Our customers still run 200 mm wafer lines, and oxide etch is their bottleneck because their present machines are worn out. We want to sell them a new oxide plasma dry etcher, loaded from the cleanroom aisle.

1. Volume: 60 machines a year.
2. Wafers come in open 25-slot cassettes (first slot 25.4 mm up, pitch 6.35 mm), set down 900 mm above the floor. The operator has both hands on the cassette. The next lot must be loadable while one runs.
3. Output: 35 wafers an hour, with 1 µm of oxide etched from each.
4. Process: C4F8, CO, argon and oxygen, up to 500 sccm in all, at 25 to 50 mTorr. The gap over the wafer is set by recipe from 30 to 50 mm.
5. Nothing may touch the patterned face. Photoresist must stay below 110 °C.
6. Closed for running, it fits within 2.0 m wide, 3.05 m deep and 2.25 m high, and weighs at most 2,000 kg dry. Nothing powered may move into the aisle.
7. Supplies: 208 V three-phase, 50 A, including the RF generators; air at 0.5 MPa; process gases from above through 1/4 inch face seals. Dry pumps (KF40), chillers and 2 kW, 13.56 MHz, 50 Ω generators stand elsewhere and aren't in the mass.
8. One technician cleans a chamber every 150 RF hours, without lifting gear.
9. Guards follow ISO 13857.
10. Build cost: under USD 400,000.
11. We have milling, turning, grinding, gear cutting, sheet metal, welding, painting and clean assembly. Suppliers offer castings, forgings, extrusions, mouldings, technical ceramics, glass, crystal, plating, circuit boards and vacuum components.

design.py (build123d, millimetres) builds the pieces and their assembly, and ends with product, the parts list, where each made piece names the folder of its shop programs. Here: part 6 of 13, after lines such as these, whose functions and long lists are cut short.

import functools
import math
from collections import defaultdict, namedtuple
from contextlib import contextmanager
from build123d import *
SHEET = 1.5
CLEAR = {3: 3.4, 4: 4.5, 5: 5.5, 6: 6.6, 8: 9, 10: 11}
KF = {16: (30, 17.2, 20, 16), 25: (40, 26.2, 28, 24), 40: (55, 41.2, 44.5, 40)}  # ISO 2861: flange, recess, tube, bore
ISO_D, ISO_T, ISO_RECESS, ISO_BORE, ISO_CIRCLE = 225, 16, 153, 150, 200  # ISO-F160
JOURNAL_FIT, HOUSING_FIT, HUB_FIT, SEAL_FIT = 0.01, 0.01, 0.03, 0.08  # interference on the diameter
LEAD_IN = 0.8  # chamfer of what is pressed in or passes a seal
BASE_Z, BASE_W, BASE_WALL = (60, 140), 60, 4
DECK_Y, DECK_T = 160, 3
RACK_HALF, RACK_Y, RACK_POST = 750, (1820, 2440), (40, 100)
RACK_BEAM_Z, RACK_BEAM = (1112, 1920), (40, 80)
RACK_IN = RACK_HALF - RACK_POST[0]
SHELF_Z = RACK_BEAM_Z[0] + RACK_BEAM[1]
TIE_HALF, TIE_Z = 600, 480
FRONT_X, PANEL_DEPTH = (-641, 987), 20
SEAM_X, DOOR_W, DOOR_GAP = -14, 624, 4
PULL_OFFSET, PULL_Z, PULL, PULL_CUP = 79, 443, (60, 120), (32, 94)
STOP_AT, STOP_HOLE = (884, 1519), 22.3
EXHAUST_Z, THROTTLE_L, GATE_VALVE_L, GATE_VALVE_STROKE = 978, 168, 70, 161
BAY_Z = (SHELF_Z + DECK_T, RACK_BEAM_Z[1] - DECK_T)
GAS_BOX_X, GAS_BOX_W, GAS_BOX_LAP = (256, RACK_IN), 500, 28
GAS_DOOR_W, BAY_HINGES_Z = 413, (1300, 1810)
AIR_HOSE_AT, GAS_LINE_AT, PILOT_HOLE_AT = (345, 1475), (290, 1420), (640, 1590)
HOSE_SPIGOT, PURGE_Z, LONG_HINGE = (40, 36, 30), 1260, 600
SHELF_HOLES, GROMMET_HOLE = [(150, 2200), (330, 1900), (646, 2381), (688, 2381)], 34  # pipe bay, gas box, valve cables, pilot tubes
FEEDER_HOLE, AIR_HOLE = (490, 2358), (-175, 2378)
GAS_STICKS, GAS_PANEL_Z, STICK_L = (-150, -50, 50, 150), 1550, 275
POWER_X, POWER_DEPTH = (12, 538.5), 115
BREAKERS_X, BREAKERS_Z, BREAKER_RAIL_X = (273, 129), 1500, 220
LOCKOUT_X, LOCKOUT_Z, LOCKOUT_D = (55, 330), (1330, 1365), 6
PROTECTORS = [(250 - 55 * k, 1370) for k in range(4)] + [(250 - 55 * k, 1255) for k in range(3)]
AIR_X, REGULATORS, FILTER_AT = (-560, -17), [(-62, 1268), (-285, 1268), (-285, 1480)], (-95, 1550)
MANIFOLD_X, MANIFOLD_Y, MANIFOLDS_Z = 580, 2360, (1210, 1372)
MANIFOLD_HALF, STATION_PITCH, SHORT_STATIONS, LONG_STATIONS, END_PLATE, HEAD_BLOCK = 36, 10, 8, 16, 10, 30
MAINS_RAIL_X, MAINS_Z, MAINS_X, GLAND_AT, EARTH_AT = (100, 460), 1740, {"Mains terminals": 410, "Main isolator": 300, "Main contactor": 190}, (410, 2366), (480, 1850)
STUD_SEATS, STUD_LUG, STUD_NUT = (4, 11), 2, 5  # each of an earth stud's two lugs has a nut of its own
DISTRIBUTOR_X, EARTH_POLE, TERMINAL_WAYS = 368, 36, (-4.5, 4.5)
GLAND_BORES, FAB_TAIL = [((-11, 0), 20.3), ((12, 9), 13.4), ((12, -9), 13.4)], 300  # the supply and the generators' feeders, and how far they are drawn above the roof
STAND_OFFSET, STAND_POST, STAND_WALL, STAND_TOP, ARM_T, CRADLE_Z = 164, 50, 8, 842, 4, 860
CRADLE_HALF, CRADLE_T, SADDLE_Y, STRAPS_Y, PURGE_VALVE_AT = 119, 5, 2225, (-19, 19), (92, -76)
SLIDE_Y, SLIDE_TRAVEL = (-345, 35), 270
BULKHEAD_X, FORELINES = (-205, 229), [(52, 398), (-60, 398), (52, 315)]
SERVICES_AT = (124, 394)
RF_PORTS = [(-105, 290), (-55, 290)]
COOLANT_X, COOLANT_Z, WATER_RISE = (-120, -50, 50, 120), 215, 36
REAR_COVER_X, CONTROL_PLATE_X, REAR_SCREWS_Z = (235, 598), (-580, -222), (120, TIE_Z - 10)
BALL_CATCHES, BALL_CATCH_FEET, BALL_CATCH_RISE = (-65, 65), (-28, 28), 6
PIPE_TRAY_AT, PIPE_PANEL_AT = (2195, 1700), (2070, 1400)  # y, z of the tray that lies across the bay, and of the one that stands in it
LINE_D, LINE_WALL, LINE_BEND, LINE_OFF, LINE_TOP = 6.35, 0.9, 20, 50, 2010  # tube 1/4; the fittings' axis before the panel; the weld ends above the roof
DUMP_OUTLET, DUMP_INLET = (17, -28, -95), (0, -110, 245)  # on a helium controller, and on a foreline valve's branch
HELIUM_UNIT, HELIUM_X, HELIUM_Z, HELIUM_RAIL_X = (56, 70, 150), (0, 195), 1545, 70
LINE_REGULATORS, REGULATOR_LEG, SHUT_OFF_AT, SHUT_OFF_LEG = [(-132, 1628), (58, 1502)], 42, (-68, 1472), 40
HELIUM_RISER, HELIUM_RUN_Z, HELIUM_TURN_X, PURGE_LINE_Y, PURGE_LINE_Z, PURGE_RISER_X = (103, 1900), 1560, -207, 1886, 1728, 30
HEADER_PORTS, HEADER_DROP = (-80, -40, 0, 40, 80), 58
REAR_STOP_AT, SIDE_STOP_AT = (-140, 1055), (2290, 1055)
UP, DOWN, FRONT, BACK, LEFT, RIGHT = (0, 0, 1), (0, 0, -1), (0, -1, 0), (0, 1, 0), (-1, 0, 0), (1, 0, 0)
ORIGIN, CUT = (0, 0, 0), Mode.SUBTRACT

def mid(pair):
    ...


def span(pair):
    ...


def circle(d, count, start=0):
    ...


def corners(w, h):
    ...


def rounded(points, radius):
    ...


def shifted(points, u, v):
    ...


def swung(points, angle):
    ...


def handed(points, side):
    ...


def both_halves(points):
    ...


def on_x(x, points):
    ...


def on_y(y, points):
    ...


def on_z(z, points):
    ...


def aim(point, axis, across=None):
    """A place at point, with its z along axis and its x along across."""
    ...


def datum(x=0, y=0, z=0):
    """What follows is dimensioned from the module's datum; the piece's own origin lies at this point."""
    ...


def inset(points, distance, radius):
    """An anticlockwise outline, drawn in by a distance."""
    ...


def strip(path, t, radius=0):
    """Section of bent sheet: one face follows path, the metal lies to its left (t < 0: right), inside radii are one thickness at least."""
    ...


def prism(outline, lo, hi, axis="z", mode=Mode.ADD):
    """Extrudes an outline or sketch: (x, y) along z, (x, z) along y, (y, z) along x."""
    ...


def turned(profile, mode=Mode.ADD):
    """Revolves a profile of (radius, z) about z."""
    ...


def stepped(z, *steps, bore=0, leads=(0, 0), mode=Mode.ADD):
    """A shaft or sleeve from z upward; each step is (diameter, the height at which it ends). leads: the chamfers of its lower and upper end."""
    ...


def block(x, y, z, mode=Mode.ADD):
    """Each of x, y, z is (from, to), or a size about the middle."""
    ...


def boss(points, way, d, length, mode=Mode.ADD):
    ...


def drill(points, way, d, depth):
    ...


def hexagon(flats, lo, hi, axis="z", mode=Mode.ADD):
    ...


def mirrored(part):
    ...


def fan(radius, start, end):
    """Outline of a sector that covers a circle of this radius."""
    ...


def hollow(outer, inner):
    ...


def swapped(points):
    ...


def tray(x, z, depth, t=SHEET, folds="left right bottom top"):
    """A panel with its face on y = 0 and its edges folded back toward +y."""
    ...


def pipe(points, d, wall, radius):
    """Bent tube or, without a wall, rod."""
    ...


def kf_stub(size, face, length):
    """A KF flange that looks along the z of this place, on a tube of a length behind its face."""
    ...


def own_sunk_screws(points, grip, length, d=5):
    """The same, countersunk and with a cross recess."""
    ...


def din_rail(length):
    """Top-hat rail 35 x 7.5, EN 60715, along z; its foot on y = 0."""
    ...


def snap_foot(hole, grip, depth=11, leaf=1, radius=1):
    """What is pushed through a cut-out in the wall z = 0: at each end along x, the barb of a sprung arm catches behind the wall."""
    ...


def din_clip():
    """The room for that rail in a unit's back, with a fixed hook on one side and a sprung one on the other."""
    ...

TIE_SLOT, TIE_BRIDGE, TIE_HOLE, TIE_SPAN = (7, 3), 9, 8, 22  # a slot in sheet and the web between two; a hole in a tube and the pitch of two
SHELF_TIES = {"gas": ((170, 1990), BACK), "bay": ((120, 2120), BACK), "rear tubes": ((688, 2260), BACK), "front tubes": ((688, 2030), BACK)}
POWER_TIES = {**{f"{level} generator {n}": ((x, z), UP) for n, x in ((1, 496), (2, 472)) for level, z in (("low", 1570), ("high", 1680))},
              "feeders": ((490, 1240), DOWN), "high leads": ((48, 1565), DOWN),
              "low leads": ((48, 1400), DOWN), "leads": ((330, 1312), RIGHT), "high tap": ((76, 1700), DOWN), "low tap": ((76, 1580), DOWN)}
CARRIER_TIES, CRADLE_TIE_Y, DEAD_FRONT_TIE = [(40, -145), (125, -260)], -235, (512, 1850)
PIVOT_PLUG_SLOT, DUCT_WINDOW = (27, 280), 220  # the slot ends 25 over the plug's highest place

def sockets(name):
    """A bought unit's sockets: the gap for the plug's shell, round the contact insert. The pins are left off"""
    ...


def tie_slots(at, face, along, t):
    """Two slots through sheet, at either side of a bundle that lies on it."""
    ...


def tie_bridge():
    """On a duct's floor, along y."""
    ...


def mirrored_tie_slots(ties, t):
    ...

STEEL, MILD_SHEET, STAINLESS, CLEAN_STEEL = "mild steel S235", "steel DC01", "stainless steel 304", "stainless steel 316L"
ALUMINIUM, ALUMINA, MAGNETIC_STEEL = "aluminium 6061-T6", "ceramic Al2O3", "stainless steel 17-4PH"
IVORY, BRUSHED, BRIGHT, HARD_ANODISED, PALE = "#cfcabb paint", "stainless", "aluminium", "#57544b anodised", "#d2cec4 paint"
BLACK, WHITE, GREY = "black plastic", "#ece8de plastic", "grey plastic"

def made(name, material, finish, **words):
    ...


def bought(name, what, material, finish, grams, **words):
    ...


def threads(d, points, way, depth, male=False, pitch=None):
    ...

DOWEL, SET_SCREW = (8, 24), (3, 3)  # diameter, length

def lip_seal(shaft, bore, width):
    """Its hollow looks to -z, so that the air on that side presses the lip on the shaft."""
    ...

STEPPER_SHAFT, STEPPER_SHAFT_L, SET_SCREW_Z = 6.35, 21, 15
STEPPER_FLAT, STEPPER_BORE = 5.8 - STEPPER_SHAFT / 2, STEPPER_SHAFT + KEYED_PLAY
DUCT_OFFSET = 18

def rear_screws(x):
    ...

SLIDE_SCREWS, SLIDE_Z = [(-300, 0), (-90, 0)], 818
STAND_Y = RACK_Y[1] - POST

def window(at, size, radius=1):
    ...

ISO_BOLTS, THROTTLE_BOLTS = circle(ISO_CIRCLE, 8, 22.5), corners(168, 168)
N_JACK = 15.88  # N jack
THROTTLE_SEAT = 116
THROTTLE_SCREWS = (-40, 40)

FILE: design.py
@made("Throttle shaft", STAINLESS, BRUSHED)
def make_throttle_shaft():
    with BuildPart() as shaft:
        stepped(6 - THROTTLE_SEAT, (12, 83.5), leads=(0, LEAD_IN))
        block(12, (-1.5, 6), ISO_BORE, CUT)
        drill([(0, 0, 6 - THROTTLE_SEAT)], UP, STEPPER_BORE, 16)
        drill([(0, 0, SET_SCREW_Z - THROTTLE_SEAT)], RIGHT, SET_SCREW[0], 6)
        drill([(0, 0, z) for z in THROTTLE_SCREWS], FRONT, 4, 6)
    return shaft.part


@made("Throttle disc", STAINLESS, BRUSHED)
def make_throttle_disc():
    with BuildPart() as disc:
        boss([(0, -1.5, 0)], BACK, ISO_BORE - 1, 3)
        drill([(0, -1.5, z) for z in THROTTLE_SCREWS], BACK, CLEAR[4], 3)
    return disc.part


@bought("Throttle seal", "rotary vacuum lip seal 12 x 22 x 7, FKM", "rubber FKM", BLACK, 3)
def make_throttle_seal():
    return lip_seal(12, 22, 7)


BYPASS_AT, BYPASS_LEG, BYPASS_L = (62, 360), 50, 85
GATE_VALVE = "gate valve ISO-F160, 70 face to face, with air cylinder and position switches, with a soft-start roughing valve KF25 on its bonnet"


@bought("Pump valve", GATE_VALVE, STAINLESS, BRUSHED, 15500, threads=threads(10, on_z(0, ISO_BOLTS), UP, 18) + threads(10, on_z(GATE_VALVE_L, ISO_BOLTS), DOWN, 18))
def make_pump_valve():
    with BuildPart() as body:
        stepped(0, (ISO_D, GATE_VALVE_L))
        with Locations((0, 0, GATE_VALVE_L / 2)):
            block(ISO_D, (-95, 297), 46)
            block(ISO_D, (297, 313), 60)  # bonnet
            boss([(0, 313, 0)], BACK, 54, 252)
            block(166, (-82.5, 82.5 + GATE_VALVE_STROKE), 30, CUT)
            with Locations(aim((*BYPASS_AT, 0), BACK, UP)):  # the roughing valve opens into the bonnet, on the chamber's side of the gate
                stepped(313 - BYPASS_AT[1], (36, 25), (44, BYPASS_L))
                kf_stub(25, aim((BYPASS_LEG, 0, 0), RIGHT), BYPASS_LEG)
                drill([(0, 0, 18)], DOWN, 26, 140)
                drill([ORIGIN], RIGHT, KF[25][3], 20)
        stepped(0, (ISO_RECESS, 4.5), (ISO_BORE, GATE_VALVE_L - 4.5), (ISO_RECESS, GATE_VALVE_L), mode=CUT)
        drill(on_z(0, ISO_BOLTS), UP, 10, 18)
        drill(on_z(GATE_VALVE_L, ISO_BOLTS), DOWN, 10, 18)
        sockets("Pump valve")
    return body.part


@bought("Pump valve gate", GATE_VALVE, STAINLESS, BRUSHED, 2450)
def make_pump_valve_gate():
    with BuildPart() as gate:
        prism(rounded(corners(165.8, 165), 60), GATE_VALVE_L / 2 - 14.9, GATE_VALVE_L / 2 + 14.9)
        block(100, 170, (0, GATE_VALVE_L / 2 - 5), CUT)  # it seals toward the pump
    return gate.part


TURBO, TURBO_D, TURBO_L = "turbomolecular pump ISO-F160, 685 l/s, backing KF40, 400 W motor, water-cooled, with purge port and remote controller", 182, 250
TURBO_WATER, TURBO_PURGE, NIPPLE_L = [(35, 45), (35, -45)], (68, 0), 20

@bought("Turbo pump", TURBO, STAINLESS, BRUSHED, 12400)
def make_turbo_pump():
    with BuildPart() as pump:
        stepped(0, (ISO_D, ISO_T), (159, 125), (TURBO_D, TURBO_L), leads=(0, 3))
        stepped(TURBO_L, (36, TURBO_L + 4), (28, TURBO_L + NIPPLE_L), leads=(0, 2))  # plug
        with Locations(*on_z(TURBO_L, [*TURBO_WATER, TURBO_PURGE])):
            hexagon(17, 0, 8)
            stepped(0, (13, NIPPLE_L))
            drill([(0, 0, NIPPLE_L)], DOWN, 6, NIPPLE_L + 30)
        stepped(TURBO_L - 40, (122, TURBO_L - 25), bore=106, mode=CUT)  # water jacket round the motor
        drill(on_z(TURBO_L, [TURBO_PURGE]), DOWN, 3, 90)
        stepped(0, (ISO_RECESS, 4.5), (ISO_BORE, 125), mode=CUT)
        kf_stub(40, aim((113, 0, 155), RIGHT), 34)
        drill([(113, 0, 155)], LEFT, KF[40][3], 78)
        drill([(55, 0, 125)], UP, 36, 30)  # from the last stage to the backing port
        drill(on_z(0, ISO_BOLTS), UP, CLEAR[10], ISO_T)
        sockets("Turbo pump")
    return pump.part


@bought("Turbo rotor", TURBO, "aluminium", BRIGHT, 1800)
def make_turbo_rotor():
    with BuildPart() as rotor:
        stepped(12, (60, 125))
        with Locations(*[Rot(0, 0, 30 * k) * Pos(50, 0, 22) * Rot(40, 0, 0) for k in range(12)]):
            Box(46, 16, 1.5)
    return rotor.part


CRADLE_SCREWS = [(-260, 0), (-20, 0)]
PUMP_SLIDE = f"two-member ball slide 45 x {span(SLIDE_Y)}, travel {SLIDE_TRAVEL}, 50 kg a pair, with hold-in detent and two screws M4"


@bought("Pump slide", PUMP_SLIDE, "steel", "zinc steel", 380, threads=threads(4, on_x(-6, SLIDE_SCREWS), LEFT, ARM_T, True))
def make_pump_slide():
    """The fixed channel. Its closed end and a lug in its floor stop the runner."""
    start = SLIDE_Y[0] + 3
    with BuildPart() as channel:
        prism(shifted(rounded(corners(10, 45), 3), -1, 0), *SLIDE_Y, "y")
        prism(swapped(both_halves([(12, -4), (12, -1.1), (20.5, -1.1), (20.5, 2), (14.1, 2), (14.1, 4)])), start, SLIDE_Y[1], "y", CUT)
        block((-4, -1.2), (start + 6 + SLIDE_TRAVEL, start + 12 + SLIDE_TRAVEL), 12)
        with Locations(aim((-6, 0, 0), RIGHT, BACK)):
            own_sunk_screws(SLIDE_SCREWS, 2, 2 + ARM_T, 4)
    return channel.part


@bought("Pump slide runner", PUMP_SLIDE, "steel", "zinc steel", 300, threads=threads(4, on_x(6, CRADLE_SCREWS), LEFT, 7))
def make_pump_slide_runner():
    start = SLIDE_Y[0] + 3
    with BuildPart() as runner:
        prism(swapped(both_halves([(20.4, -1), (20.4, 1.9), (14, 1.9), (14, 6)])), start, SLIDE_Y[1], "y")
        block((-3.9, -1), (start, start + 6), 12)
        drill(on_x(6, CRADLE_SCREWS), LEFT, 4, 7)
    return runner.part


SADDLE_BOLTS, SADDLE_L, STRAP_FOOT = [(-48, 0), (48, 0)], 70, 102
SADDLE_H = EXHAUST_Z - TURBO_D / 2 + 10 - CRADLE_Z


@made("Pump cradle", STAINLESS, BRUSHED)
def make_pump_cradle():
    """A forked table between the slides."""
    with BuildPart() as cradle:
        prism(strip(both_halves([(CRADLE_HALF, SLIDE_Z - CRADLE_Z - 22), (CRADLE_HALF, 0)]), CRADLE_T), -290, SLIDE_Y[1], "y")
        prism(both_halves([(52, -118, 6), (52, SLIDE_Y[1], 6), (70, SLIDE_Y[1]), (70, 60)]), -CRADLE_T, 0, mode=CUT)
        drill(on_x(-CRADLE_HALF, shifted(CRADLE_SCREWS, 0, SLIDE_Z - CRADLE_Z)), RIGHT, CLEAR[4], 2 * CRADLE_HALF)
        drill(on_z(0, shifted(SADDLE_BOLTS, 0, SADDLE_Y - STAND_Y)), DOWN, CLEAR[5], CRADLE_T)
        drill(on_z(0, both_halves([PURGE_VALVE_AT])), DOWN, 6, CRADLE_T)
        drill(on_z(0, both_halves([(TIE_SPAN / 2, CRADLE_TIE_Y)])), DOWN, TIE_HOLE, CRADLE_T)  # for the tie of the pump's cable
    return cradle.part


@bought("Purge valve", "diaphragm valve 1/4 with orifice 20 sccm, air to open, stud M6", CLEAN_STEEL, BRUSHED, 310, threads=threads(6, [ORIGIN], DOWN, 8, True))
def make_purge_valve():
    """Nitrogen keeps the process gas out of the pump's bearings."""
    with BuildPart() as valve:
        stepped(-8, (6, 0), (28.5, 26), (22, 36), (34, 72), (10, 80), leads=(LEAD_IN, 0))
        with Locations((0, 0, GAS_AXIS)):
            boss([(0, -30, 0)], BACK, 10, 60)
            for y in ((-30, -18), (18, 30)):
                hexagon(14, *y, "y")
            drill([(0, -30, 0)], BACK, 4.6, 60)
    return valve.part


FORELINE_VALVE_L, FORELINE_VALVE_H, FORELINE_OUT, FORELINE_BOLTS, FORELINE_BRANCH = 184, 135, 38, [(-38, 0), (38, 0)], (-140, 200)


@bought("Foreline valve", "in-line bellows valve KF40 with bulkhead flange, and a KF25 branch with a tube union on its pump side, air to open, normally closed", STAINLESS, BRUSHED, 2100,
        threads=threads(5, on_y(0, FORELINE_BOLTS), FRONT, 8))
def make_foreline_valve():
    """Its flange lies behind the bulkhead, on y = 0. It shuts the turbo pump off from the dry pump while the chamber is roughed through the branch."""
    with BuildPart() as valve:
        pipe([(0, -66, 0), (0, -66, FORELINE_BRANCH[1]), (0, FORELINE_BRANCH[0] + 10, FORELINE_BRANCH[1])], KF[25][2], 2, 35)
        kf_stub(25, aim((0, *FORELINE_BRANCH), FRONT), 10)
        tube_union(aim(DUMP_INLET, UP), 35)
        kf_stub(40, aim((0, -FORELINE_VALVE_L, 0), FRONT), FORELINE_VALVE_L)
        kf_stub(40, aim((0, FORELINE_OUT, 0), BACK), FORELINE_OUT)
        prism(rounded(corners(92, 64), 8), -8, 0, "y")
        with Locations((0, 45 - FORELINE_VALVE_L, 0)):
            stepped(-28, (56, 55), (50, 58), (56, FORELINE_VALVE_H - 8), (10, FORELINE_VALVE_H), leads=(3, 0))
        drill([ORIGIN], FRONT, KF[40][3], FORELINE_VALVE_L)
        drill(on_y(0, FORELINE_BOLTS), FRONT, 5, 8)
    return valve.part


@made("Pump saddle", ALUMINIUM, BRIGHT)
def make_pump_saddle():
    with BuildPart() as saddle:
        prism(both_halves([(62, 0), (62, SADDLE_H - 12), (118, SADDLE_H - 12), (118, SADDLE_H)]), -SADDLE_L / 2, SADDLE_L / 2, "y")
        drill([(0, -SADDLE_L / 2, EXHAUST_Z - CRADLE_Z)], BACK, TURBO_D, SADDLE_L)
        drill(on_z(0, SADDLE_BOLTS), UP, 5, 14)
        drill(on_z(SADDLE_H, both_halves([(STRAP_FOOT, y) for y in STRAPS_Y])), DOWN, 5, 12)
    return saddle.part


@made("Pump strap", STAINLESS, "chrome")
def make_pump_strap():
    r, drop = TURBO_D / 2, CRADLE_Z + SADDLE_H - EXHAUST_Z
    with BuildPart() as strap:
        with Locations(aim(ORIGIN, BACK)):
            stepped(-10, (TURBO_D + 2 * SHEET, 10), bore=TURBO_D)
        block(2 * TURBO_D, 20, (-TURBO_D, 0), CUT)
        for side in (1, -1):
            prism(handed(strip([(r, 0), (r, drop), (STRAP_FOOT + 10, drop)], SHEET), side), -10, 10, "y")
        drill(on_z(drop, both_halves([(STRAP_FOOT, 0)])), UP, CLEAR[5], SHEET)
    return strap.part


# ---------------------------------------------------------------- service rack

BAY_H = span(BAY_Z)
SHELF_GROMMETS = [*both_halves(SHELF_HOLES), AIR_HOLE, FEEDER_HOLE]
WIRING_DUCT_Y, WIRING_DUCT_TIES = RACK_Y[1] - RACK_POST[1] / 2 + DUCT_OFFSET, (110, 860)
ROUGHING_PIPE_R = FORELINES[2][0] - BASE_W / 2
GAS_BOX_Y = RACK_Y[0] + 4 + GAS_BOX_W / 2
EXHAUST_COLLARS = both_halves([(mid(GAS_BOX_X), GAS_BOX_Y)])
GASKET = (11.9, 5.6, 0.7)  # face seal 1/4 gasket; each is clipped into its nut, and drawn with it
FACE_SEAL, GAS_AXIS, VALVE_Z, MFC_FEET = 14.29, 12.7, 77.8 + GASKET[2], [(-34.5, -9), (34.5, 9)]  # face seal 1/4, MFC foot
GAS_INLET_X, GAS_TIP_Z, GLAND_D = GAS_BOX_X[0] + SHEET + PANEL_DEPTH + GAS_AXIS, 30, 50
GAS_TAIL, MANIFOLD_VALVES = RACK_BEAM_Z[1] - (GAS_PANEL_Z + VALVE_Z + STICK_L - 12.7 + GASKET[2]), (0, 100)
SWITCH_CUT, SWITCH_REACH, POWER_SWITCH_AT = (14, 28), 41.5, (50, 1680)
GAS_LATCH_X, GAS_LATCH_RIM, GAS_LOCK_X, GAS_LATCH_GRIP, GAS_CAM = GAS_DOOR_W - 66, 7, 28, 48, (56, 18, 4)  # the cam's reach, width and thickness
GAS_CAM_X = (RACK_HALF - GAS_LATCH_GRIP - GAS_CAM[2], RACK_HALF - GAS_LATCH_GRIP)
GAS_SWITCH_X, EXHAUST_SWITCH_AT = GAS_CAM_X[0] - 16, (600, 1950)


@made("Rack shelf", STEEL, IVORY)
def make_rack_shelf():
    with BuildPart() as shelf, datum(y=mid(RACK_Y)):
        block(2 * RACK_IN, RACK_Y, (0, DECK_T))
        drill(on_z(0, SHELF_GROMMETS), UP, GROMMET_HOLE, DECK_T)  # for cables and lines
        mirrored_tie_slots(SHELF_TIES, DECK_T)
    return shelf.part


@bought("Grommet", f"ribbed push-in grommet for a hole of {GROMMET_HOLE}, walls of {SHEET} to {DECK_T}", "rubber EPDM", "black rubber", 3)
def make_grommet():
    """Its head lies on z = 0; one of three ribs springs out behind the wall."""
    r, wall = GROMMET_HOLE / 2, 2
    ribs = [p for grip, barb in ((DECK_T, 0.8), (2, 0.6), (SHEET, 0.6)) for p in ((r + barb, -grip - 0.2), (r + barb, -grip), (r, -grip))]
    with BuildPart() as ring:
        turned([(r - wall, -DECK_T - 4), (r - 0.6, -DECK_T - 4), *ribs, (r, 0), (r + 3, 0), (r + 3, wall, 1), (r - wall, wall, 1.5)])
    return ring.part


@made("Rack roof", STEEL, IVORY)
def make_rack_roof():
    with BuildPart() as roof, datum(y=mid(RACK_Y)):
        block(2 * RACK_IN, RACK_Y, (0, DECK_T))
        drill(on_z(0, EXHAUST_COLLARS), UP, 96, DECK_T)
        drill(on_z(0, [GLAND_AT]), UP, GLAND_D + 1, DECK_T)
        drill(on_z(0, both_halves([EXHAUST_SWITCH_AT])), UP, 6, DECK_T)
        drill(on_z(0, [HELIUM_RISER]), UP, 6.5, DECK_T)
        prism(shifted(rounded(corners(2 * PURGE_RISER_X + 6.5, 6.5), 3), 0, PURGE_LINE_Y), 0, DECK_T, mode=CUT)
        drill(on_z(0, both_halves([(GAS_INLET_X, GAS_BOX_Y + y) for y in GAS_STICKS])), UP, 16, DECK_T)
    return roof.part


@made("Exhaust collar", STAINLESS, BRUSHED)
def make_exhaust_collar():
    with BuildPart() as collar:
        stepped(0, (100, 75), bore=96)
    return collar.part


@bought("Gas bulkhead", "weld-on bulkhead, four unions with face seal 1/4 male at both ends", CLEAN_STEEL, BRUSHED, 500,
        threads=threads(FACE_SEAL, [(0, y, z) for z in (15.7 - GAS_TAIL, GAS_TIP_Z - 4.8) for y in GAS_STICKS], DOWN, 10.9, True))
def make_gas_bulkhead():
    """The fab's lines go on above the roof, the nuts of the inlet sticks below it."""
    with BuildPart() as bulkhead:
        prism(rounded(corners(26, GAS_STICKS[-1] - GAS_STICKS[0] + 26), 4), 0, 4)
        with Locations(*[(0, y, 0) for y in GAS_STICKS]):
            hexagon(19, 0, GAS_TIP_Z - 15.7)
            stepped(0.4 - GAS_TAIL, (12.2, 4.8 - GAS_TAIL), (FACE_SEAL, GAS_TIP_Z - 4.8), (12.2, GAS_TIP_Z - 0.4))
            with Locations((0, 0, GAS_TIP_Z - 0.8), (0, 0, 0.8 - GAS_TAIL)):
                Torus(7.85 / 2, 0.8)  # beads
            drill([(0, 0, GAS_TIP_Z)], DOWN, 4.6, GAS_TIP_Z + GAS_TAIL)
    return bulkhead.part


@made("Right gas box", MILD_SHEET, IVORY)
def make_right_gas_box():
    """Its back on y = 0; the wall toward +x looks to the front of the machine. That wall's edge, and a flange on the other, are welded to the rack's posts."""
    half, depth = GAS_BOX_W / 2, span(GAS_BOX_X)
    with BuildPart() as walls:
        prism(strip([(-half - GAS_BOX_LAP, depth - SHEET), (-half, depth - SHEET), (-half, 0), (half, 0), (half, depth)], SHEET), 0, BAY_H)
        drill([(GAS_BOX_Y - PURGE_LINE_Y, 0, PURGE_LINE_Z - BAY_Z[0])], BACK, 6.5, SHEET)
        for at in [(x, GAS_PANEL_Z + rise - BAY_Z[0]) for x in GAS_STICKS for rise, _ in MFC_FEET]:
            window(at, (28, 10), 4)  # air comes in, and a key reaches the flow controllers' screws
        with datum(0, GAS_BOX_X[0], BAY_Z[0]):
            for at, way, d in ((AIR_HOSE_AT, RIGHT, HOSE_SPIGOT[1]), (GAS_LINE_AT, RIGHT, GROMMET_HOLE), (PILOT_HOLE_AT, LEFT, GROMMET_HOLE)):
                drill([(0, *at)], way, d, GAS_BOX_W)
            prism(shifted(rounded(corners(16, 124), 1), GAS_CAM_X[1] - 8, mid(BAY_Z)), -GAS_BOX_W, 0, "x", CUT)  # the latch's cam bears on its outer edge
    return walls.part


@made("Left gas box", MILD_SHEET, IVORY)
def make_left_gas_box():
    return mirrored(make_right_gas_box())


@made("Hose spigot", STEEL, IVORY)
def make_hose_spigot():
    outside, bore, length = HOSE_SPIGOT
    with BuildPart() as spigot:
        stepped(0, (outside, length), bore=bore)
    return spigot.part


@made("Gas box door", MILD_SHEET, "#e4e0d4 paint")
def make_gas_box_door():
    with BuildPart() as door:
        tray((0, GAS_DOOR_W), (1 - BAY_H / 2, BAY_H / 2 - 1), PANEL_DEPTH)
        window((GAS_LATCH_X, 0), PULL_CUP[::-1], 3)
    return door.part


GAS_DOORWAY = (span(RACK_Y) - 2 * RACK_POST[1], RACK_BEAM_Z[1] - SHELF_Z)


@bought("Gas door seal", "self-adhesive sealing strip 12 x 6, soft closed-cell EPDM foam, 2.3 m", "foam", "black rubber", 22)
def make_gas_door_seal():
    """It runs round the doorway; the door's folded edges sink a quarter of its thickness into it."""
    with BuildPart() as frame:
        prism(hollow(corners(*GAS_DOORWAY), inset(corners(*GAS_DOORWAY), 12, 0)), -4.5, 1.5, "x")
    return frame.part


@bought("Power door switch", "push-in door interlock switch with magnetic catch 40 N, range 4, 24 V", "PA6", BLACK, 42)
def make_power_door_switch():
    """Two floating pole shoes look along z and hold the steel door shut."""
    with BuildPart() as switch:
        block(13, 26, (-36, SWITCH_REACH - 2))
        with Locations((-4, 0, 0), (4, 0, 0)):
            block(1.5, 22, (0, SWITCH_REACH))
        snap_foot(SWITCH_CUT, 2)
        prism(inset(corners(*SWITCH_CUT), -2, 1), 0, 2)
    return switch.part


GAS_LATCH = f"key-locked quarter-turn compression latch in a snap-in flush pull, grip {GAS_LATCH_GRIP}, pull-up 3, 400 N, with detents"


@bought("Gas latch", GAS_LATCH, "zinc", "chrome", 230)
def make_gas_latch():
    with BuildPart() as cup:
        prism(rounded(corners(PULL_CUP[1] + 2 * GAS_LATCH_RIM, PULL_CUP[0] + 2 * GAS_LATCH_RIM), 3), -2, 0, "y")
        with Locations(aim(ORIGIN, FRONT, RIGHT)):
            snap_foot(PULL_CUP[::-1], SHEET, 18, 0.4, 3)
        prism(shifted(rounded(corners(56, PULL_CUP[0] - 4), 2), -16, 0), -2, 16.5, "y", CUT)
        with Locations(aim((GAS_LOCK_X, 0, 0), BACK)):
            stepped(-2, (20.1, 2), (14.1, 18), mode=CUT)
        block((GAS_LOCK_X - 2, GAS_LOCK_X + 12), (9.9, 16.1), (-12, 2), CUT)  # its ends stop the plug's lug
    return cup.part


@bought("Gas latch cam", GAS_LATCH, STEEL, "chrome", 85)
def make_gas_latch_cam():
    """The lock's plug, along y. Its ramped cam turns into the box's wall, and draws the door onto a seal that pushes back with 60 N."""
    (reach, width, t), grip = GAS_CAM, GAS_LATCH_GRIP
    with BuildPart() as cam:
        with Locations(aim(ORIGIN, BACK)):
            stepped(-2, (20, 2), (14, 18.1), (17, 20), (14, grip + t))
        block((0, 11), (10, 16), 4)
        block(2, (-2, 9), 9, CUT)  # keyway
        prism(swapped(both_halves([(width / 2 - 6, grip), (width / 2, grip + 3), (width / 2, grip + t)])), -width / 2, reach, "x")
    return cam.part


@bought("Exhaust switch", "differential pressure switch 20 to 200 Pa, 24 V, screw-in nipple M6", "PA6", GREY, 60, threads=threads(6, [ORIGIN], UP, 6, True))
def make_exhaust_switch():
    """It hangs in the gas box, with its nipple open to the room, and shuts the gas off when the exhaust fails."""
    with BuildPart() as switch:
        stepped(-42, (50, -8), (6, 6), leads=(2, 0))
        hexagon(12, -8, 0)
        drill([(0, 0, 6)], DOWN, 2.5, 20)
        sockets("Exhaust switch")
    return switch.part


@made("Gas panel", STAINLESS, BRUSHED)
def make_gas_panel():
    """Gas runs along x, which stands upright in the box. Slots let the sticks find their length before the controllers are screwed tight."""
    with BuildPart() as panel:
        prism(strip(both_halves([(205, -PANEL_DEPTH), (205, 0)]), 2), -265, 265, "x")
        with Locations(*on_z(0, [p for y in GAS_STICKS for p in shifted(MFC_FEET, 0, y)])):
            prism(rounded(corners(CLEAR[4] + 4, CLEAR[4]), 2), -2, 0, mode=CUT)
    return panel.part


@bought("Flow controller", "mass flow controller, 1/4 face seal, 124 long, 24 V", CLEAN_STEEL, "grey paint", 740,
        threads=threads(4, on_z(0, MFC_FEET), UP, 10) + threads(FACE_SEAL, [(-62, 0, GAS_AXIS), (46, 0, GAS_AXIS)], RIGHT, 16, True))
def make_flow_controller():
    with BuildPart() as controller:
        block(80, 28.5, (0, 128))
        boss([(-62, 0, GAS_AXIS)], RIGHT, FACE_SEAL, 124)
        drill([(-62, 0, GAS_AXIS)], RIGHT, 4.6, 124)
        drill(on_z(0, MFC_FEET), UP, 4, 10)
        sockets("Flow controller")
    return controller.part


def face_gasket(seat, way):
    outside, bore, t = GASKET
    with Locations(aim(seat, way)):
        stepped(0, (outside, t), bore=bore)


@bought("Gas valve", "welded inlet stick, 1/4 face seal female with retained unplated 316L gaskets: 3 nm filter, 0.2 MPa regulator, air-to-open diaphragm valve", CLEAN_STEEL, BRUSHED, 780,
        threads=threads(FACE_SEAL, [(-28.5, 0, GAS_AXIS), (STICK_L - 12.7, 0, GAS_AXIS)], RIGHT, 12.7))
def make_gas_valve():
    with BuildPart() as valve:
        block(28.5, 28.5, (0, 26))
        stepped(26, (22, 36), (34, 72))
        with Locations((65, 0, 0)):  # regulator
            stepped(0, (38, 45), (24, 66), (42, 88), leads=(0, 2))
        with Locations((0, 0, GAS_AXIS)):
            hexagon(19, -28.5, 0, "x")
            hexagon(19, STICK_L - 20.6, STICK_L, "x")
            boss([ORIGIN], RIGHT, 6.35, STICK_L)
            boss([(100, 0, 0)], RIGHT, 20, 45)  # filter
            drill([(-28.5, 0, 0)], RIGHT, 4.6, STICK_L + 28.5)
            drill([(-28.5, 0, 0), (STICK_L - 12.7, 0, 0)], RIGHT, FACE_SEAL, 12.7)
            face_gasket((-15.8, 0, 0), LEFT)
            face_gasket((STICK_L - 12.7, 0, 0), RIGHT)
    return valve.part


@bought("Gas manifold", "welded mixing manifold, four 1/4 face seal nuts with retained unplated 316L gaskets, final and purge diaphragm valves", CLEAN_STEEL, BRUSHED, 980,
        threads=threads(FACE_SEAL, [(15.8, y, 0) for y in GAS_STICKS], RIGHT, 12.7))
def make_gas_manifold():
    with BuildPart() as manifold:
        block(14, (GAS_STICKS[0] - 8, GAS_STICKS[-1] + 8), 14)
        with Locations(*[(0, y, 0) for y in GAS_STICKS]):
            hexagon(19, 7, 28.5, "x")
            drill([ORIGIN], RIGHT, 4.6, 28.5)
            drill([(15.8, 0, 0)], RIGHT, FACE_SEAL, 12.7)
            face_gasket((15.8, 0, 0), RIGHT)
        with Locations(*[(0, y, 0) for y in MANIFOLD_VALVES]):
            block((-50, 0), 28.5, 24)
            boss([(-30, 0, 12)], UP, 34, 46)
            drill([ORIGIN], LEFT, 4.6, 50)
        drill([(0, GAS_STICKS[0] - 4, 0)], BACK, 6, GAS_STICKS[-1] - GAS_STICKS[0] + 8)
    return manifold.part


@made("Pipe tray", STAINLESS, "chrome")
def make_pipe_tray():
    with BuildPart() as pan:
        tray((-GAS_BOX_X[0], GAS_BOX_X[0]), (0, 280), PANEL_DEPTH)
    return pan.part


LINE_Y = PIPE_PANEL_AT[0] - LINE_OFF
HELIUM_PATH = [(x - HELIUM_RISER[0], y - HELIUM_RISER[1], z - HELIUM_RUN_Z) for x, y, z in (
    (*HELIUM_RISER, LINE_TOP), (*HELIUM_RISER, HELIUM_RUN_Z), (HELIUM_TURN_X, HELIUM_RISER[1], HELIUM_RUN_Z), (HELIUM_TURN_X, LINE_Y, HELIUM_RUN_Z),
    (HELIUM_TURN_X, LINE_Y, LINE_REGULATORS[0][1]), (LINE_REGULATORS[0][0] - REGULATOR_LEG, LINE_Y, LINE_REGULATORS[0][1]))]
PURGE_RUN, PURGE_DIP = GAS_BOX_X[0] + 3 - PURGE_RISER_X, 30
PURGE_PATH = on_y(0, [(0, LINE_TOP - PURGE_LINE_Z), (0, 10), (PURGE_DIP + 10, -PURGE_DIP), (PURGE_RUN - 30 - PURGE_DIP, -PURGE_DIP), (PURGE_RUN - 30, 0), (PURGE_RUN, 0)])


@made("Helium line", CLEAN_STEEL, "chrome")
def make_helium_line():
    """From its weld end above the roof, across the bay, to the regulator."""
    with BuildPart() as tube:
        pipe(HELIUM_PATH, LINE_D, LINE_WALL, LINE_BEND)
    return tube.part


@made("Purge line", CLEAN_STEEL, "chrome")
def make_purge_line():
    """Pure nitrogen, from its weld end above the roof into a gas box."""
    with BuildPart() as tube:
        pipe(PURGE_PATH, LINE_D, LINE_WALL, LINE_BEND)
    return tube.part


def tube_union(face, length):
    """A nut and a tube end that look along the z of this place, from a body so far behind it."""
    with Locations(face):
        stepped(-length, (11, -6), (LINE_D, 0))
        hexagon(16, -19, -7)
        drill([ORIGIN], DOWN, LINE_D - 2 * LINE_WALL, length)


@bought("Nitrogen header", "weld-on distribution manifold, five tube unions 1/4", STAINLESS, "chrome", 800)
def make_nitrogen_header():
    with BuildPart() as header:
        block((HEADER_PORTS[0] - 16, HEADER_PORTS[-1] + 16), 22, (-20, 0))
        with Locations(*[(x, 0, 0) for x in HEADER_PORTS]):
            hexagon(17, -28, -20)
            tube_union(aim((0, 0, -HEADER_DROP), DOWN), HEADER_DROP - 10)
        drill([(HEADER_PORTS[0] - 8, 0, -10)], RIGHT, 10, HEADER_PORTS[-1] - HEADER_PORTS[0] + 16)
    return header.part


@bought("Line regulator", "preset diaphragm regulator 0.1 MPa, tube ends 1/4, on a weld-on foot", CLEAN_STEEL, "chrome", 520)
def make_line_regulator():
    """The gas runs along x; the foot stands on the panel, toward +y."""
    with BuildPart() as regulator:
        with Locations(aim(ORIGIN, FRONT)):
            turned([(0, -LINE_OFF), (14, -LINE_OFF), (14, 3 - LINE_OFF), (7, 3 - LINE_OFF), (7, -12), (21, -12, 2), (21, 8), (24, 8), (24, 16, 2), (19, 16), (14, 30, 6), (6, 30), (6, 37, 2), (0, 37)])
        for way in (LEFT, RIGHT):
            tube_union(aim(Vector(way) * REGULATOR_LEG, way), REGULATOR_LEG)
    return regulator.part


SHUT_OFF, SHUT_OFF_OPEN = "quarter-turn diaphragm valve with lever and detents, tube ends 1/4, on a weld-on foot", 150  # the open lever's bearing from +x


@bought("Shut-off valve", SHUT_OFF, CLEAN_STEEL, "chrome", 330)
def make_shut_off_valve():
    """Its stem is on z; the gas runs along y."""
    with BuildPart() as valve:
        stepped(-LINE_OFF, (28, 3 - LINE_OFF), (14, -14), (30, 14), (24, 26))
        prism(fan(14, SHUT_OFF_OPEN - 30, SHUT_OFF_OPEN + 120), 22, 26, mode=CUT)
        stepped(22, (8, 31.1), (12, 33))
        for way in (FRONT, BACK):
            tube_union(aim(Vector(way) * SHUT_OFF_LEG, way), SHUT_OFF_LEG)
    return valve.part


@bought("Shut-off lever", SHUT_OFF, "aluminium", "#b81c22 paint", 45)
def make_shut_off_lever():
    with BuildPart() as lever:
        stepped(26.1, (24, 37), leads=(0, 2))
        prism(fan(9.5, -30, 30), 22.1, 27)
        block((0, 40), 10, (29, 35))
        with Locations(aim((0, 0, 32), RIGHT)):
            turned([(0, 30), (8, 30, 2), (9.5, 88, 7), (0, 88)])
        stepped(22, (8.1, 31), (12.2, 33.1), mode=CUT)
    return lever.part

@bought("Helium controller", "helium pressure controller 0 to 50 Torr with leak meter and dump valve, supply in and through, 24 V, for top-hat rail", CLEAN_STEEL, "#dedad0 paint", 1100)
def make_helium_controller():
    """Its back on y = 0; it looks to -y."""
    w, depth, h = HELIUM_UNIT
    with BuildPart() as unit:
        prism(shifted(rounded(corners(w, depth), 3), 0, -depth / 2), -h / 2, h / 2 - 32)
        block(w - 4, (2 - depth, -2), (0, h / 2))
        block(w, (-depth - 3, 0), (h / 2 - 30, h / 2))  # valve block
        with Locations((8, -48, h / 2)):
            stepped(0, (8, 6), (16, 14), leads=(0, 2))  # trimmer
        block(w - 20, (-depth, 1 - depth), (-40, 5), CUT)  # readout
        for side in (1, -1):
            tube_union(aim((side * (w / 2 + 20), -LINE_OFF, h / 2 - 15), (side, 0, 0)), w / 2 + 20)
        tube_union(aim((0, -LINE_OFF, -h / 2 - 20), DOWN), h + 5)
        tube_union(aim(DUMP_OUTLET, DOWN), 40)
        with Locations(aim(ORIGIN, RIGHT, UP)):
            din_clip()
        sockets("Helium controller")
    return unit.part


POWER_BACK = RACK_Y[1] - POWER_DEPTH
POWER_DOOR_X = (POWER_X[0] + 4, POWER_X[1] - SHEET - DOOR_GAP)
POWER_WINDOW_AT, POWER_WINDOW = (220, 1425), (366, 400)
BREAKERS, PROTECTOR_CUT = [(x, BREAKERS_Z) for x in BREAKERS_X], (34, 44)
DEAD_FRONT_Y, DEAD_FRONT_SCREWS_Z = 2395, (1351, 1810)  # a key passes between the valve manifolds


@made("Power case", MILD_SHEET, IVORY)
def make_power_case():
    with BuildPart() as case, datum(z=BAY_Z[0]):
        tray(POWER_X, BAY_Z, POWER_DEPTH)
        drill([(FEEDER_HOLE[0], FEEDER_HOLE[1] - POWER_BACK, BAY_Z[0])], UP, GROMMET_HOLE + 8, SHEET)  # round the shelf's grommet
        drill([(GLAND_AT[0], GLAND_AT[1] - POWER_BACK, BAY_Z[1])], DOWN, GLAND_D + 1, SHEET)
        drill([(POWER_X[0], DEAD_FRONT_Y + 11 - POWER_BACK, z) for z in DEAD_FRONT_SCREWS_Z], RIGHT, CLEAR[4], span(POWER_X))
    return case.part


POWER_PLATE_Y = POWER_BACK + 14


@made("Power plate", MILD_SHEET, IVORY)
def make_power_plate():
    back = POWER_BACK + SHEET - POWER_PLATE_Y
    with BuildPart() as plate, datum(z=BAY_Z[0]):
        prism(strip([(POWER_X[1] - 20, back), (POWER_X[1] - 20, 0), (POWER_X[0] + 20, 0), (POWER_X[0] + 20, back)], 2), BAY_Z[0] + 20, BAY_Z[1] - 20)
        for at, along in POWER_TIES.values():
            tie_slots(on_y(0, [at])[0], BACK, along, 2)
        with Locations(*on_y(0, PROTECTORS)):
            block(PROTECTOR_CUT[0], (-2, 0), PROTECTOR_CUT[1], CUT)
    return plate.part


@made("Dead front", MILD_SHEET, IVORY)
def make_dead_front():
    with BuildPart() as cover, datum(z=BAY_Z[0]):
        tray((POWER_X[0] + SHEET, POWER_X[1] - SHEET), (BAY_Z[0] + 8, BAY_Z[1] - 8), 18, 2, "left right")
        block((70, 310), (0, 2), (1225, 1418), CUT)
        prism(shifted(rounded(corners(*SWITCH_CUT), 1), *POWER_SWITCH_AT), 0, 2, "y", CUT)
        with Locations(*[(MAINS_X[name], 0, MAINS_Z) for name in ("Main isolator", "Main contactor")]):
            block(55, (0, 2), 46, CUT)
        with Locations(*on_y(0, BREAKERS)):
            block(82, (0, 2), 82, CUT)
        drill([(POWER_X[0], 11, z) for z in DEAD_FRONT_SCREWS_Z], RIGHT, 4, span(POWER_X))
        tie_slots(on_y(2, [DEAD_FRONT_TIE])[0], BACK, UP, 2)  # for the door's bond
    return cover.part


LOCKOUT_PATH, LOCKOUT_BEND = on_y(0, [(span(LOCKOUT_X), 0), (0, 0), (0, span(LOCKOUT_Z)), (span(LOCKOUT_X), span(LOCKOUT_Z))]), 10


@made("Lock-out rail", STAINLESS, BRUSHED)
def make_lock_out_rail():
    """Padlocks and tags hang on it."""
    with BuildPart() as rail:
        pipe(LOCKOUT_PATH, LOCKOUT_D, 0, LOCKOUT_BEND)
    return rail.part


POWER_DOOR_HOLES = [(-517, 1244), (-517, 1268), (-30, 1268)]


@made("Power door", MILD_SHEET, IVORY)
def make_power_door():
    """Seen from the rear of the machine, so that its x runs the other way."""
    with BuildPart() as door, datum(z=BAY_Z[0]):
        tray((-POWER_DOOR_X[1], -POWER_DOOR_X[0]), (BAY_Z[0] + 4, BAY_Z[1] - 4), PANEL_DEPTH)
        window((-POWER_WINDOW_AT[0], POWER_WINDOW_AT[1]), POWER_WINDOW)
        drill(on_y(0, POWER_DOOR_HOLES), BACK, CLEAR[3], SHEET)
    return door.part


@made("Power window", "PC", "clear")
def make_power_window():
    with BuildPart() as pane:
        prism(inset(corners(*POWER_WINDOW), -12, 3), 0, 2, "y")
    return pane.part


@bought("RF breaker", "moulded-case breaker 3 pole 30 A with lockable rotary handle, for top-hat rail", "PA6-GF30", BLACK, 900)
def make_rf_breaker():
    with BuildPart() as breaker:
        block(75, (0, 50), 130)
        prism(rounded(corners(80, 80), 5), 50, 68, "y")
        boss([(0, 68, 0)], BACK, 56, 10)
        prism(rounded(corners(76, 16), 5), 78, 94, "y")
        with Locations(aim(ORIGIN, LEFT, UP)):
            din_clip()
    return breaker.part


@bought("Circuit protector", "push-in circuit protector 2 pole 10 A", "PA6-GF30", "#2a1c14 plastic", 140)
def make_circuit_protector():
    with BuildPart() as protector:
        block(38, (0, 30), 52)
        with Locations(aim(ORIGIN, BACK, RIGHT)):
            snap_foot(PROTECTOR_CUT, 2)
        block(22, (30, 40), 8)
    return protector.part


@bought("DIN rail", f"top-hat rail 35 x 7.5, {span(MAINS_RAIL_X)} long", MILD_SHEET, "steel", 125)
def make_din_rail():
    return din_rail(span(MAINS_RAIL_X))


POLES = (-18, 0, 18)


def modular_case():
    """Three poles side by side along z; the lines come from +x."""
    prism(both_halves([(41, 0), (41, 51), (22.5, 51), (22.5, 67)]), -27, 27)
    for x in (-41, 41):
        drill([(x, 28, z) for z in POLES], (-x, 0, 0), 9, 3)
        drill([(0.78 * x, 51, z) for z in POLES], FRONT, 7, 6)
    din_clip()


@bought("Main isolator", "main breaker and isolator 3 pole 50 A, lockable, for top-hat rail", "PA6-GF30", WHITE, 380)
def make_main_isolator():
    with BuildPart() as isolator:
        modular_case()
        block((2, 10), (67, 78), 50)
    return isolator.part


@bought("Main contactor", "safety contactor 3 pole 63 A, coil 24 V, mirror contact, two clamps a pole, for top-hat rail", "PA6-GF30", GREY, 420)
def make_main_contactor():
    with BuildPart() as contactor:
        modular_case()
        block(6, (66, 67), 12, CUT)
    return contactor.part


@bought("Mains terminals", "distribution terminal block 3 pole and earth, 80 A, eight clamps a pole for 1.5 to 16 mm2, for top-hat rail", "PA6", GREY, 140)
def make_mains_terminals():
    with BuildPart() as terminals:
        prism(both_halves([(30, 0), (30, 36), (18, 48)]), -27, 45)
        drill([(x, 48, z) for x in (-10, 10) for z in (*POLES, EARTH_POLE)], FRONT, 7, 10)
        din_clip()
    return terminals.part


@bought("Mains gland", "weld-in steel cable gland 50 with screwed strain relief, three cables", STEEL, "blackened steel", 260)
def make_mains_gland():
    with BuildPart() as gland:
        stepped(-12, (GLAND_D, 0), (52, 30), leads=(LEAD_IN, 4))
        hexagon(56, 0, 16)
        for at, d in GLAND_BORES:
            drill([(*at, 30)], DOWN, d, 42)
    return gland.part


@bought("Earth stud", "weld-on earth stud M6 with contact shoulder and two lock nuts; it is capped for painting", MILD_SHEET, "steel", 14)
def make_earth_stud():
    with BuildPart() as stud:
        stepped(0, (12, 4), (6, 22))
        for seat in STUD_SEATS:
            hexagon(10, seat + STUD_LUG, seat + STUD_LUG + STUD_NUT)
    return stud.part


GAUGE_RISE, FILTER_FEET = 84, [(-30, 118), (30, 118)]


AIR_PANEL_HOLES = [(30 + 140 * k, 1207) for k in range(3)] + [(75, 1226), (210, 1226), (120, 1432), (205, 1432), (230, 1457), (230, 1537)]  # for the tubes' clips


@made("Air panel", MILD_SHEET, "#bdb8ac paint")
def make_air_panel():
    """Seen from the rear of the machine, so that its x runs the other way."""
    with BuildPart() as panel, datum(z=BAY_Z[0]):
        tray((-AIR_X[1], -AIR_X[0]), BAY_Z, PANEL_DEPTH)
        window((-FILTER_AT[0], FILTER_AT[1]), (136, 210))
        drill(on_y(0, AIR_PANEL_HOLES), BACK, CLEAR[4], SHEET)
        drill(on_y(0, shifted(FILTER_FEET, -FILTER_AT[0], FILTER_AT[1])), BACK, CLEAR[4], SHEET)
        with Locations(*on_y(0, handed(REGULATORS, -1))):
            drill([ORIGIN], BACK, STOP_HOLE, SHEET)
            drill([(0, 0, GAUGE_RISE)], BACK, 44, SHEET)
    return panel.part


def pressure_dial(face, depth):
    """A gauge that looks along the z of this place, with x upward."""
    with Locations(face):
        stepped(-depth, (42, 0))
        drill([ORIGIN], DOWN, 37, 2)
        prism(swung([(-5, -1.5), (13, 0), (-5, 1.5)], 135), -2, -1)  # pointer
        with PolarLocations(16, 11, -135, 270, endpoint=True):
            block(3, 0.6, (-2.3, -2), CUT)


@bought("Regulator", "panel regulator G1/4 with gauge, 0.05 to 0.7 MPa, neck M22", "aluminium", BRIGHT, 380, threads=threads(22, [ORIGIN], BACK, 15, True))
def make_regulator():
    with BuildPart() as body:
        block(54, (-50, 0), 54)
        block(12, (-36, -24), (0, GAUGE_RISE))
        pressure_dial(aim((0, -4, GAUGE_RISE), BACK, UP), 34)
        boss([ORIGIN], BACK, 22, 15)
    return body.part


@bought("Regulator knob", "regulator knob with panel nut M22", "acetal", BLACK, 45, threads=threads(22, [ORIGIN], UP, 16))
def make_regulator_knob():
    with BuildPart() as knob:
        turned([(11, 0), (20, 0), (20, 10), (18, 36, 2), (14, 36), (14, 34), (8, 34), (8, 35), (0, 35), (0, 16), (11, 16)])
        drill(on_z(12, circle(40, 16)), UP, 5, 24)  # grip
    return knob.part


@bought("Air filter", "air filter G1/4 with gauge, bowl and bracket", "aluminium", "#b5b1a4 paint", 420, threads=threads(4, on_y(0, FILTER_FEET), FRONT, 8))
def make_air_filter():
    with BuildPart() as unit:
        block(76, (-60, 0), (108, 128))
        with Locations((0, -36, 0)):
            block(53, 48, (10, 108))
            stepped(-98, (14, -76), (44, 10))
        pressure_dial(aim((0, -2, 60), BACK, UP), 10)
        drill(on_y(0, FILTER_FEET), FRONT, 4, 8)
    return unit.part


@made("Manifold plate", MILD_SHEET, IVORY)
def make_manifold_plate():
    with BuildPart() as plate, datum(MANIFOLD_X, 0, BAY_Z[0]):
        block((POWER_X[1] + 5, RACK_IN), 2, BAY_Z)
        drill(on_y(-1, [PILOT_HOLE_AT]), BACK, GROMMET_HOLE + 12, 2)
        drill([(GAS_SWITCH_X, -1, mid(BAY_Z))], BACK, 4, 2)
    return plate.part


def station_z(k):
    return END_PLATE + STATION_PITCH * (k + 0.5)


def valve_stack(stations):
    """End plate, valves and head block along z. The base is ported right through; ports without a tube are plugged."""
    half, head = MANIFOLD_HALF, station_z(stations - 0.5)
    top, levels = head + HEAD_BLOCK, [station_z(k) for k in range(stations)]
    with BuildPart() as stack:
        block(2 * half, (0, 24), (0, top))
        for z in ((0, END_PLATE - 0.5), (head + 0.5, top)):
            block(2 * half, (0, 48), z)
        with Locations(*[(0, 0, z) for z in levels]):  # solenoid, pilot and valve
            prism([(-half, 20), (half - 4, 20), (half - 4, 46), (2, 46), (2, 42), (-1, 42), (-1, 46), (-19, 46), (-19, 41), (-21, 41), (-21, 49), (-half, 49)], -4.5, 4.5)
        drill([(-7, 46, z) for z in levels], FRONT, 5, 2)  # hand overrides
        for side in (1, -1):
            boss([(side * half, 14, z) for z in levels], (side, 0, 0), 8, 2)
            boss([(side * half, 30, head + z) for z in (8, 22)], (side, 0, 0), 12, 2)
        block(46, (38, 48), (top - 12, top), CUT)
        prism(shifted(both_halves([(27, 0), (27, 12), (20, 14), (20, 30, 4), (7, 32)]), 0, top), 20, 36, "y")  # D-sub plug
        boss(both_halves([(23.5, 28, top)]), UP, 4, 34)
        din_clip()
    return stack.part


@bought("Valve manifold", f"solenoid valve manifold, {SHORT_STATIONS} stations 3/2, supply in and through, 24 V, D-sub, for top-hat rail", "aluminium", "#c2b496 paint", 700)
def make_valve_manifold():
    return valve_stack(SHORT_STATIONS)


@bought("Long valve manifold", f"solenoid valve manifold, {LONG_STATIONS} stations 3/2, supply in and through, 24 V, D-sub, for top-hat rail", "aluminium", "#c2b496 paint", 1200)
def make_long_valve_manifold():
    return valve_stack(LONG_STATIONS)


def slotted_duct(length):
    """Its floor on x = 0."""
    with BuildPart() as duct:
        prism(hollow(shifted(corners(40, 60), -20, 0), shifted(corners(36, 56), -20, 0)), 0, length)
        with Locations(*[(-22, 29, z) for z in range(20, int(length) - 10, 10)]):
            block(24, 2, 1.5, CUT)
        for z in (0, length - DUCT_WINDOW):  # lid and one wall are cut back where the feeders enter and leave
            block((-40, -2), (-30, 28), (z, z + DUCT_WINDOW), CUT)
        with Locations(*[aim((0, 0, z), LEFT, BACK) for z in WIRING_DUCT_TIES]):
            tie_bridge()
    return duct.part


@bought("Wiring duct", "self-adhesive slotted wiring duct 40 x 60 with lid and tie bridges, 970 long", "PVC", "#8a8d8e plastic", 480)
def make_wiring_duct():
    return slotted_duct(RACK_BEAM_Z[0] - BASE_Z[1] - 2)


@bought("Ball catch", "double ball catch 70, with two screws M4", "brass", "chrome", 45, threads=threads(4, [(x, 0, 0) for x in BALL_CATCH_FEET], FRONT, 6, True))
def make_ball_catch():
    with BuildPart() as catch:
        block(70, (0, 2), 14)
        for side in (1, -1):
            block((side * 6, side * 21), (0, 12), 12)
        with Locations(aim(ORIGIN, BACK, RIGHT)):
            own_sunk_screws([(x, 0) for x in BALL_CATCH_FEET], 2, 8, 4)
    return catch.part


@made("Stop bracket", MILD_SHEET, IVORY)
def make_stop_bracket():
    top = RACK_BEAM_Z[0] - REAR_STOP_AT[1]
    with BuildPart() as bracket:
        prism(strip([(0, -62), (0, top), (28, top)], -2), -42, 42, "x")
        drill([ORIGIN], BACK, STOP_HOLE, 2)
    return bracket.part


def rear_plate(x, top):
    prism(rounded([(x[0], REAR_SCREWS_Z[0] - 15), (x[1], REAR_SCREWS_Z[0] - 15), (x[1], top), (x[0], top)], 3), 0, 2, "y")
    drill(on_y(0, rear_screws(x)), BACK, CLEAR[5], 2)


SPARE_PANEL_X = 150


@made("Bulkhead", STAINLESS, BRUSHED)
def make_bulkhead():
    with BuildPart() as plate, datum(z=BASE_Z[1]):
        rear_plate(BULKHEAD_X, TIE_Z + 2)
        drill(on_y(0, FORELINES[2:]), BACK, KF[40][2], 2)
        with Locations(*on_y(0, FORELINES[:2])):
            drill([ORIGIN], BACK, KF[40][0] + 1, 2)
            drill(on_y(0, FORELINE_BOLTS), BACK, CLEAR[5], 2)
        drill([(x, 0, COOLANT_Z) for x in COOLANT_X], BACK, 27, 2)
        drill([(x, 0, COOLANT_Z + WATER_RISE) for x in COOLANT_X], BACK, 14, 2)
        drill(on_y(0, RF_PORTS), BACK, N_JACK - SEAL_FIT, 2)
        prism(shifted(rounded(corners(28, 80), 3), *SERVICES_AT), 0, 2, "y", CUT)
        block((SPARE_PANEL_X, SPARE_PANEL_X + 3), (0, 2), (REAR_SCREWS_Z[0] + 25, TIE_Z - 12), CUT)  # the seam of the spare panel, which hangs on two tabs
        drill([(SPARE_PANEL_X + side * 27, 0, 452) for side in SIDES], BACK, 10, 2)
    return plate.part


@made("Rear cover", STAINLESS, BRUSHED)
def make_rear_cover():
    with BuildPart() as plate, datum(REAR_COVER_X[0], 0, BASE_Z[1]):
        rear_plate(REAR_COVER_X, 702)
    return plate.part


CONTROLLER_AT, CONTROLLER_FEET, CONTROLLER_HOLE = (-398, 380), [(68, -138), (68, 138), (-68, -138), (-68, 138)], (-400, 175)
CONTROLLER_PLUGS = [(76, 26, z) for z in (-15, -50, -85)]


@made("Controller plate", STAINLESS, BRUSHED)
def make_controller_plate():
    with BuildPart() as plate, datum(CONTROL_PLATE_X[0], 0, BASE_Z[1]):
        rear_plate(CONTROL_PLATE_X, 570)
        drill(on_y(0, shifted(CONTROLLER_FEET, *CONTROLLER_AT)), BACK, 4, 2)
        drill(on_y(0, [CONTROLLER_HOLE]), BACK, GROMMET_HOLE, 2)
    return plate.part
